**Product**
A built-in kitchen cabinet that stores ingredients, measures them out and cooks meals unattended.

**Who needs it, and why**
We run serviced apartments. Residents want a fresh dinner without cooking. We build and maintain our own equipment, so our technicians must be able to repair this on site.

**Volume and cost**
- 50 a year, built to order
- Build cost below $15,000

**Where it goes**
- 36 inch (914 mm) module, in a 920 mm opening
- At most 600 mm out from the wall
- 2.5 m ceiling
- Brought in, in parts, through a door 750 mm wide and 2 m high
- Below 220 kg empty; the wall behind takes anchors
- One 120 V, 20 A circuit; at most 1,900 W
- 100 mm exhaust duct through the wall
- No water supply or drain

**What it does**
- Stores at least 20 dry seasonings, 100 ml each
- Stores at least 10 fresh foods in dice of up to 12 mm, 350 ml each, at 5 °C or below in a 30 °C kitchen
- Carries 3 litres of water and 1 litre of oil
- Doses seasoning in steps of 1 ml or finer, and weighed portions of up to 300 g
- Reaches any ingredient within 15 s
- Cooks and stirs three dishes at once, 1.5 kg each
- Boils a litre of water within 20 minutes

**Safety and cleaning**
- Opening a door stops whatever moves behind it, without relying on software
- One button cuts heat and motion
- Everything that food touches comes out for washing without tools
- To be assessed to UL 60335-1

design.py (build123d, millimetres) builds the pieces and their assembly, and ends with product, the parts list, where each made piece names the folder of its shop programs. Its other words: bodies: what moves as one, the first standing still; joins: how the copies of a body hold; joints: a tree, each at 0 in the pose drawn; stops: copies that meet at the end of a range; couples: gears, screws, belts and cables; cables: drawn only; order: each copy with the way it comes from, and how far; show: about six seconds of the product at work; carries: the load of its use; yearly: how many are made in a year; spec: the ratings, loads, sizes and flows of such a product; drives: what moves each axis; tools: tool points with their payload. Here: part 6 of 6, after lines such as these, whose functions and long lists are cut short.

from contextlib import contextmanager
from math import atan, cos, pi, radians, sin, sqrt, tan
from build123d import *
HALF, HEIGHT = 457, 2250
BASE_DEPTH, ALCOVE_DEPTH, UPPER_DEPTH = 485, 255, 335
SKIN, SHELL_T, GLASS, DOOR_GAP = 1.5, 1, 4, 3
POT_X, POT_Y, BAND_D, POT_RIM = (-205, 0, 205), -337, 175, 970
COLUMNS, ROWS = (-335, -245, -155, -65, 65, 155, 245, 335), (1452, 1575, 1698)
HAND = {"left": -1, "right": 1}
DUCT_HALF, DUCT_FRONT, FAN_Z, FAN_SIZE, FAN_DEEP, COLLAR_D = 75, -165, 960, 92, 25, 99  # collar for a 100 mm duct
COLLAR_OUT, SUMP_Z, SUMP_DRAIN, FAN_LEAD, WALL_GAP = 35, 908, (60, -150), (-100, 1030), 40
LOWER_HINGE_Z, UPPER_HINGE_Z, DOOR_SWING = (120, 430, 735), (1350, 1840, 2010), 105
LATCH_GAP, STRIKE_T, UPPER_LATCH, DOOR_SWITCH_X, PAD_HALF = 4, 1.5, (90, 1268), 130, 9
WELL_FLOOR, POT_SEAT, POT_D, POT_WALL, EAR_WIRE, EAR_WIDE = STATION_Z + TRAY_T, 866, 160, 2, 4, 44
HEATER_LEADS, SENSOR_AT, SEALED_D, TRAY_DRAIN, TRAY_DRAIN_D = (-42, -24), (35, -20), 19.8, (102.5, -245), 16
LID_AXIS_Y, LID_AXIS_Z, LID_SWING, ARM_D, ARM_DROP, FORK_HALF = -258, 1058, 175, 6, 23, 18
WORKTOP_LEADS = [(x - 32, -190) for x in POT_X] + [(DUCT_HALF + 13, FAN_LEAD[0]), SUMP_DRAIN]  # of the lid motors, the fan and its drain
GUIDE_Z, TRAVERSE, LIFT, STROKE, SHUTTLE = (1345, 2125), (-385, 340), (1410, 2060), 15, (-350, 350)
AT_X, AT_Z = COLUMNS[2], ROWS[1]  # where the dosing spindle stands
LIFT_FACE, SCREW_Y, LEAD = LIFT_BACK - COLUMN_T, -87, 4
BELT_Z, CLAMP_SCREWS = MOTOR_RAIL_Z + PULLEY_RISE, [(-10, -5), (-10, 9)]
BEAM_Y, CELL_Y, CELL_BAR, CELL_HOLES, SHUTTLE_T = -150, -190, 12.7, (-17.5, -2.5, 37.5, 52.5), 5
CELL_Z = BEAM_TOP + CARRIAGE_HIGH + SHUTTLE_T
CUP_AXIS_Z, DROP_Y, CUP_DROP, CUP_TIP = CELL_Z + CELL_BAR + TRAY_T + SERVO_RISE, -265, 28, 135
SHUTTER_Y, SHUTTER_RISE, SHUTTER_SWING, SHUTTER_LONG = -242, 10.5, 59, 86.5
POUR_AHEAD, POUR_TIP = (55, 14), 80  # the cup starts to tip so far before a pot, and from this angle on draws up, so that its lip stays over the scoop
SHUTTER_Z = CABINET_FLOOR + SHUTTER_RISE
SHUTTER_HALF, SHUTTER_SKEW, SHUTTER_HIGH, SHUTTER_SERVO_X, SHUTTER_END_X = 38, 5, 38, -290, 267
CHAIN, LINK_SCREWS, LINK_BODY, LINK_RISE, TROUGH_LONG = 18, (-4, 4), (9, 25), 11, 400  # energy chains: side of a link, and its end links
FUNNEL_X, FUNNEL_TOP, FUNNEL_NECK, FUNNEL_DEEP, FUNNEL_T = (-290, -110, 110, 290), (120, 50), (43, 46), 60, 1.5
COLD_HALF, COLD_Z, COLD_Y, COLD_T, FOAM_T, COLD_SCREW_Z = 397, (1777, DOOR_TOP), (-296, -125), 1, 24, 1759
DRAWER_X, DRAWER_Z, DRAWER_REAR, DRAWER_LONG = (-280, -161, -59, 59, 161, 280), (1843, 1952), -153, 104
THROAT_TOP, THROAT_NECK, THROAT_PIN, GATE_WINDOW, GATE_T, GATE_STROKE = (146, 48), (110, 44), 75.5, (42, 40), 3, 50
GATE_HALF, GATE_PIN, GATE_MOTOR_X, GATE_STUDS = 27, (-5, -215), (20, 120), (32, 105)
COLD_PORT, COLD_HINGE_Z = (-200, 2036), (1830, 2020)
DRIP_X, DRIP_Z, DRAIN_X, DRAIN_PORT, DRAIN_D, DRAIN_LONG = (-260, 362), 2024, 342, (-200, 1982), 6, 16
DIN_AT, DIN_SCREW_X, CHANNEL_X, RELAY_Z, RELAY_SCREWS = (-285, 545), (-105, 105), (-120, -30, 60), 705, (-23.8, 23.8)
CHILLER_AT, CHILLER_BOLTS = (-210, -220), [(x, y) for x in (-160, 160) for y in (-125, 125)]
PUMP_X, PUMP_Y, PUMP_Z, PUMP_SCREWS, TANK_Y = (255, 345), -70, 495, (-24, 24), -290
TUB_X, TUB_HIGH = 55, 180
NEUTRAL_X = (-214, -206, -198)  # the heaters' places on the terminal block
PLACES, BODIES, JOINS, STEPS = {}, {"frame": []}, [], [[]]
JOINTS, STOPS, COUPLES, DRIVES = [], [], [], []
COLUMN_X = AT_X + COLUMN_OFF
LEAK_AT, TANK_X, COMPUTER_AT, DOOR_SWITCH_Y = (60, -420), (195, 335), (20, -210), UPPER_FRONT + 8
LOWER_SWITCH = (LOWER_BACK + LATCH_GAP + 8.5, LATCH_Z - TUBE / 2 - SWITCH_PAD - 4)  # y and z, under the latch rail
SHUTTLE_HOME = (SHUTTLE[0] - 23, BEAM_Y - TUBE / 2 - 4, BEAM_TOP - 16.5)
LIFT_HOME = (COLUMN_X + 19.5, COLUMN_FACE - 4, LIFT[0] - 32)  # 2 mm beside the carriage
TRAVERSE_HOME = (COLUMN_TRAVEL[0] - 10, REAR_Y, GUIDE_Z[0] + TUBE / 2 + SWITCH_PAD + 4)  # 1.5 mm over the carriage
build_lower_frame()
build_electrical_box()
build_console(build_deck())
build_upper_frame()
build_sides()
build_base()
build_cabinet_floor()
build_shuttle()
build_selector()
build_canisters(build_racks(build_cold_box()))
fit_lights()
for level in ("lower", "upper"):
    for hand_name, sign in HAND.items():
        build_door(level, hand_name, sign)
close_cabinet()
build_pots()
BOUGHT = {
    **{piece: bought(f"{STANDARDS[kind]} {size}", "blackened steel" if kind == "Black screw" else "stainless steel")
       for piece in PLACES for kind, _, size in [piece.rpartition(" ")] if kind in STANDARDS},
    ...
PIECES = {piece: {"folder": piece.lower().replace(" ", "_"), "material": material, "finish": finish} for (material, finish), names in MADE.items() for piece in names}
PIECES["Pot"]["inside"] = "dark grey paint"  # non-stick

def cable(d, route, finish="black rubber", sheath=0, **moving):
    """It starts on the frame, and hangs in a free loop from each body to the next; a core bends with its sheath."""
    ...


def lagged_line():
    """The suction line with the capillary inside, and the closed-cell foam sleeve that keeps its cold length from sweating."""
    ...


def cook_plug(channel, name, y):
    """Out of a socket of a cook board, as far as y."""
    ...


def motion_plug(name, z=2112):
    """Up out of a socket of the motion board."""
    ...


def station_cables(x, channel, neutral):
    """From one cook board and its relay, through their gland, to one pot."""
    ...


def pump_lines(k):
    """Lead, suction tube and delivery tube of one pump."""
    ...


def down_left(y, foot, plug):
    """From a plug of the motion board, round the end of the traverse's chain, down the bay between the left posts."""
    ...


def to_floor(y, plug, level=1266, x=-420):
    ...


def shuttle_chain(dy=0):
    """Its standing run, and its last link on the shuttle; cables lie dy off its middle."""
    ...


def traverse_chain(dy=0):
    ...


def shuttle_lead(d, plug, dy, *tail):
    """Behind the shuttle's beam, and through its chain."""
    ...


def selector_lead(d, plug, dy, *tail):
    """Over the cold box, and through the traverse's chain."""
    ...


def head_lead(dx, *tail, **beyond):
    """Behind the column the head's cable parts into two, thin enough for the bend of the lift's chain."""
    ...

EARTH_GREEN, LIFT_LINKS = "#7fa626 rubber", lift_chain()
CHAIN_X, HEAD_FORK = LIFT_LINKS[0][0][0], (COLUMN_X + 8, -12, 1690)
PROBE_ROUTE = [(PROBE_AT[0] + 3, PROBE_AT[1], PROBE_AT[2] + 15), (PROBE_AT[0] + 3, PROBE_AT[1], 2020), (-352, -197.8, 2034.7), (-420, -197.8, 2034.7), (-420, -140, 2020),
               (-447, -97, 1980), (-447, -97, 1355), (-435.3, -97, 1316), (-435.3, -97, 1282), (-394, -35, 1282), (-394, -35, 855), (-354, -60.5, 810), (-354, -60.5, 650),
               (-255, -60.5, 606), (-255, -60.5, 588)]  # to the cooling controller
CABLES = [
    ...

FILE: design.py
    cable(3, [(-312, -75, 588), (-312, -79, 610), (-312, -79, 640), (-310, -72.5, 670), (-310, -72.5, 800), (-310, -430, 800), (-310, -430, LOWER_SWITCH[1]),
              (-135, -430, LOWER_SWITCH[1]), (-135, LOWER_SWITCH[0] + 4, LOWER_SWITCH[1])], "yellow rubber"),  # lower left door's switch
    cable(3, [(-127, LOWER_SWITCH[0] + 4, LOWER_SWITCH[1]), (-127, -440, LOWER_SWITCH[1]), (DOOR_SWITCH_X, -440, LOWER_SWITCH[1]),
              (DOOR_SWITCH_X, LOWER_SWITCH[0] + 4, LOWER_SWITCH[1])], "yellow rubber"),  # and on to the right one
    *[lead for station in zip(POT_X, CHANNEL_X, NEUTRAL_X) for lead in station_cables(*station)],
    *pump_lines(0), *pump_lines(1),
    cable(3, cook_plug(CHANNEL_X[2], "pump", -72) + [(65, -70.5, 640), (65, -70.5, 830), (*WORKTOP_LEADS[3], 860), (*WORKTOP_LEADS[3], FAN_LEAD[1]), (30, *FAN_LEAD),
                                                     (30, -58, FAN_LEAD[1]), (30, -58, FAN_Z + FAN_SIZE / 2)]),  # extractor fan: it enters the duct from above the fan
    cable(8, [(*SUMP_DRAIN, SUMP_Z + SHELL_T - DRAIN_LONG), (*SUMP_DRAIN, 700), (TUB_X - 20, -240, 330), (TUB_X - 20, -240, 225)], "white rubber"),  # condensate
    cable(TRAY_DRAIN_D + 2, [(*TRAY_DRAIN, WELL_FLOOR - 25), (*TRAY_DRAIN, 600), (TUB_X + 10, TANK_Y, 340), (TUB_X + 10, TANK_Y, 225)], "white rubber"),  # spills

    cable(3, cook_plug(CHANNEL_X[2], "leak", -61) + [(60, -61, 470), (60, -61, 130), (120, -150, 67), (120, LEAK_AT[1], 67), (LEAK_AT[0] + 20, LEAK_AT[1], 67)]),  # leak sensor
    *lagged_line(),
    cable(8, [(DRAIN_X, DRAIN_PORT[0], DRIP_Z + COLD_T - DRAIN_LONG), (DRAIN_X, *DRAIN_PORT), (425, *DRAIN_PORT), (425, -150, 1965), (450, -118, 1940),
              (450, -84, 1900), (450, -84, 1355), (435.5, -80, 1315), (435.5, -80, 1284), (402, -35, 1272), (402, -35, 845), (412, -140, 790), (412, -140, 395),
              (0, -170, 385), (CHILLER_AT[0] + 160, CHILLER_AT[1] - 20, 330), (CHILLER_AT[0] + 160, CHILLER_AT[1] - 20, 70)], "white rubber"),  # melt water
    cable(3, motion_plug("cold", 2120) + [(-420, -225, 2120), (-420, COLD_PORT[0], 2038.5), (-350, COLD_PORT[0], 2038.5), (-320, COLD_PORT[0], 2041)]),  # cold fan
    cable(3, motion_plug("gate", 2126) + [(-414, -232, 2126), (-414, -202.2, 2034.7), (-352, -202.2, 2034.7), (-352, -153.5, 2010), (-352, -153.5, 1806), (60, -170, 1806),
                                          (60, -190, 1811), (60, GATE_PIN[1] + 9, 1811)]),  # gate
    *[cable(1.5, [Vector(p) + Vector(1, -1, 1) * core for p in PROBE_ROUTE], "white rubber") for core in (-0.55, 0.55)],  # twin lead of the cold probe
    cable(4, motion_plug("computer", 2106) + [(-85, -210, 2106), (-60, -210, 2088), (COMPUTER_AT[0] - 48, -210, 2088)], "blue rubber"),  # computer
    cable(5, down_left(-124, 1350, "traverse") + [(-418, -124, BELT_Z + 13), (-418, -91.5, BELT_Z + 13)]),  # traverse motor
    cable(3, down_left(-36, 1400, "traverse home") + [(-420, -36, 1400), (-395, -15, 1385), (-375, *TRAVERSE_HOME[1:]), (TRAVERSE_HOME[0] - 4, *TRAVERSE_HOME[1:])]),
    cable(5, motion_plug("shuttle", 2106) + [(-90, -160, 2106), (-50, -160, 2078), (420, -160, 2078), (447, -100, 2078), (447, -100, 1320), (430, -100, 1320)]),  # shuttle motor
    cable(3, to_floor(-208, "shuttle home") + [(-395, SHUTTLE_HOME[1] - 8, 1272), (SHUTTLE_HOME[0] - 4, SHUTTLE_HOME[1], 1272)]),
    cable(4, to_floor(-236, "shutters") + [(-345, -236, SHUTTER_Z), (SHUTTER_SERVO_X - 26.7, -236, SHUTTER_Z)]),
    *[cable(3, to_floor(-216 - 8 * k, f"{hand} door", 1259) + [(-380, 4 * k - 196, 1259), (s * DOOR_SWITCH_X, 4 * k - 196, 1259), (s * DOOR_SWITCH_X, DOOR_SWITCH_Y + 4, 1259)])
      for k, (hand, s) in enumerate(HAND.items())],  # door switches, round behind the shutters
    *[cable(3, motion_plug(f"{hand} light", 2104) + [(s * 423, -262, 2104), (s * 423, -304, 2104), (s * 423, -304, 1768), (s * 438.5, -305, 1755), (s * 439, -305, 1743)])
      for hand, s in HAND.items()],  # lights
    cable(CHAIN, shuttle_chain()[0], "black plastic", shuttle=shuttle_chain()[1]),  # energy chains
    cable(CHAIN, traverse_chain()[0], "black plastic", traverse=traverse_chain()[1]),
    cable(CHAIN, [], "black plastic", traverse=LIFT_LINKS[0], lift=LIFT_LINKS[1]),
    shuttle_lead(4, "cup", 3, (4, -135, CUP_AXIS_Z), (-50, -150, CUP_AXIS_Z), (-50, -178, CUP_AXIS_Z), (-30.3, -178, CUP_AXIS_Z)),  # its last loop is tared with the cup
    shuttle_lead(3, "scale", -3, (16, -138, 1326), (16, -168, 1326), (70, -176, CELL_Z + 6), (70, CELL_Y, CELL_Z + 6), (CELL_HOLES[3] + 5, CELL_Y, CELL_Z + 6)),
    selector_lead(6, "lift", -3.6, (COLUMN_X + 10, -140, 2210), (COLUMN_X, SCREW_Y - 19, 2210)),
    selector_lead(7, "head", 3.6, (CHAIN_X, -45, 2166), (CHAIN_X, -45, 2120), (*HEAD_FORK[:2], 2078), HEAD_FORK),
    head_lead(2.5, (AT_X + 28, -66, AT_Z + 26.5), (AT_X + 28, -66, AT_Z + 80), couple=[(AT_X + 30, -62, AT_Z + 122), (AT_X + 16, -56, AT_Z + 122)]),  # dosing spindle
    head_lead(-2.5, (AT_X + 26, -57, AT_Z + 21.5), (AT_X + 26, -54, AT_Z - 30), (AT_X + 14.1, -54, AT_Z - 30)),  # coupling
    cable(3, [], traverse=[HEAD_FORK, (COLUMN_X + 34, -36, 1620), (COLUMN_X + 34, -36, LIFT_HOME[2] + 6), (LIFT_HOME[0] + 4, LIFT_HOME[1], LIFT_HOME[2] + 6)]),
]

LIDS, STIRRERS, UPPER_DOORS = ("lid 1", "lid 2", "lid 3"), ("stirrer 1", "stirrer 2", "stirrer 3"), ("upper left door", "upper right door")
product = {
    "name": "Built-in autonomous cooking cabinet",
    "yearly": 50,
    "pieces": {**PIECES, **BOUGHT},
    "bodies": BODIES,
    "joins": JOINS,
    "joints": JOINTS,
    "stops": STOPS,
    "couples": COUPLES,
    "drives": DRIVES,
    "cables": CABLES,
    "order": STEPS[0],
    "tools": [{"on": "Cup-1", "at": (0, DROP_Y, CUP_AXIS_Z), "payload_kg": 0.3}],
    "carries": [{"on": [f"Pot-{n}"], "newtons": 15} for n in (1, 2, 3)] + [{"on": [f"Drawer shelf-{n}"], "newtons": 60} for n in (1, 2)],
    # It stands on its feet; the two wall anchors that the installer adds against tipping are left out, and so are the kit's strap eyes, straps and props
    "show": [
        {"move": dict.fromkeys(UPPER_DOORS, DOOR_SWING), "seconds": 0.6},
        {"move": {"traverse": COLUMNS[6] - AT_X, "lift": ROWS[0] - AT_Z, "shuttle": COLUMNS[6]}, "seconds": 0.8},  # a spice
        {"move": {"couple": STROKE}, "seconds": 0.2},
        {"move": {"spindle": 360, "doser 7": 360}, "seconds": 0.5},
        {"move": {"couple": 0}, "seconds": 0.2},
        {"move": {"traverse": DRAWER_X[5] - AT_X, "lift": DRAWER_Z[0] - AT_Z, "shuttle": FUNNEL_X[3], "gate": GATE_STROKE}, "seconds": 0.6},  # chilled food
        {"move": {"couple": STROKE}, "seconds": 0.2},
        {"move": {"spindle": 720, "auger 6": 360, **dict.fromkeys(LIDS, LID_SWING)}, "seconds": 0.8},
        {"move": {"couple": 0, "gate": 0, "shuttle": POT_X[0] - POUR_AHEAD[0]}, "seconds": 0.6},
        {"move": {"tip": POUR_TIP}, "seconds": 0.2},  # into the shut scoop
        {"move": {"tip": CUP_TIP, "shuttle": POT_X[0] - POUR_AHEAD[1]}, "seconds": 0.2},
        {"move": {"tip": 0}, "seconds": 0.3},
        {"move": {"shutters": SHUTTER_SWING}, "seconds": 0.4},  # and from there into the pot
        {"move": {"shutters": 0}, "seconds": 0.3},
        {"move": dict.fromkeys(LIDS + UPPER_DOORS, 0), "seconds": 0.7},
        {"move": dict.fromkeys(STIRRERS, 360), "seconds": 0.5},
    ],
    "spec": {"size": [2 * HALF, BASE_DEPTH + WALL_GAP, HEIGHT], "grams": 170000, "volts": 120, "watts": 1900, "hot": {f"Heater-{n}": 200 for n in (1, 2, 3)}},
}
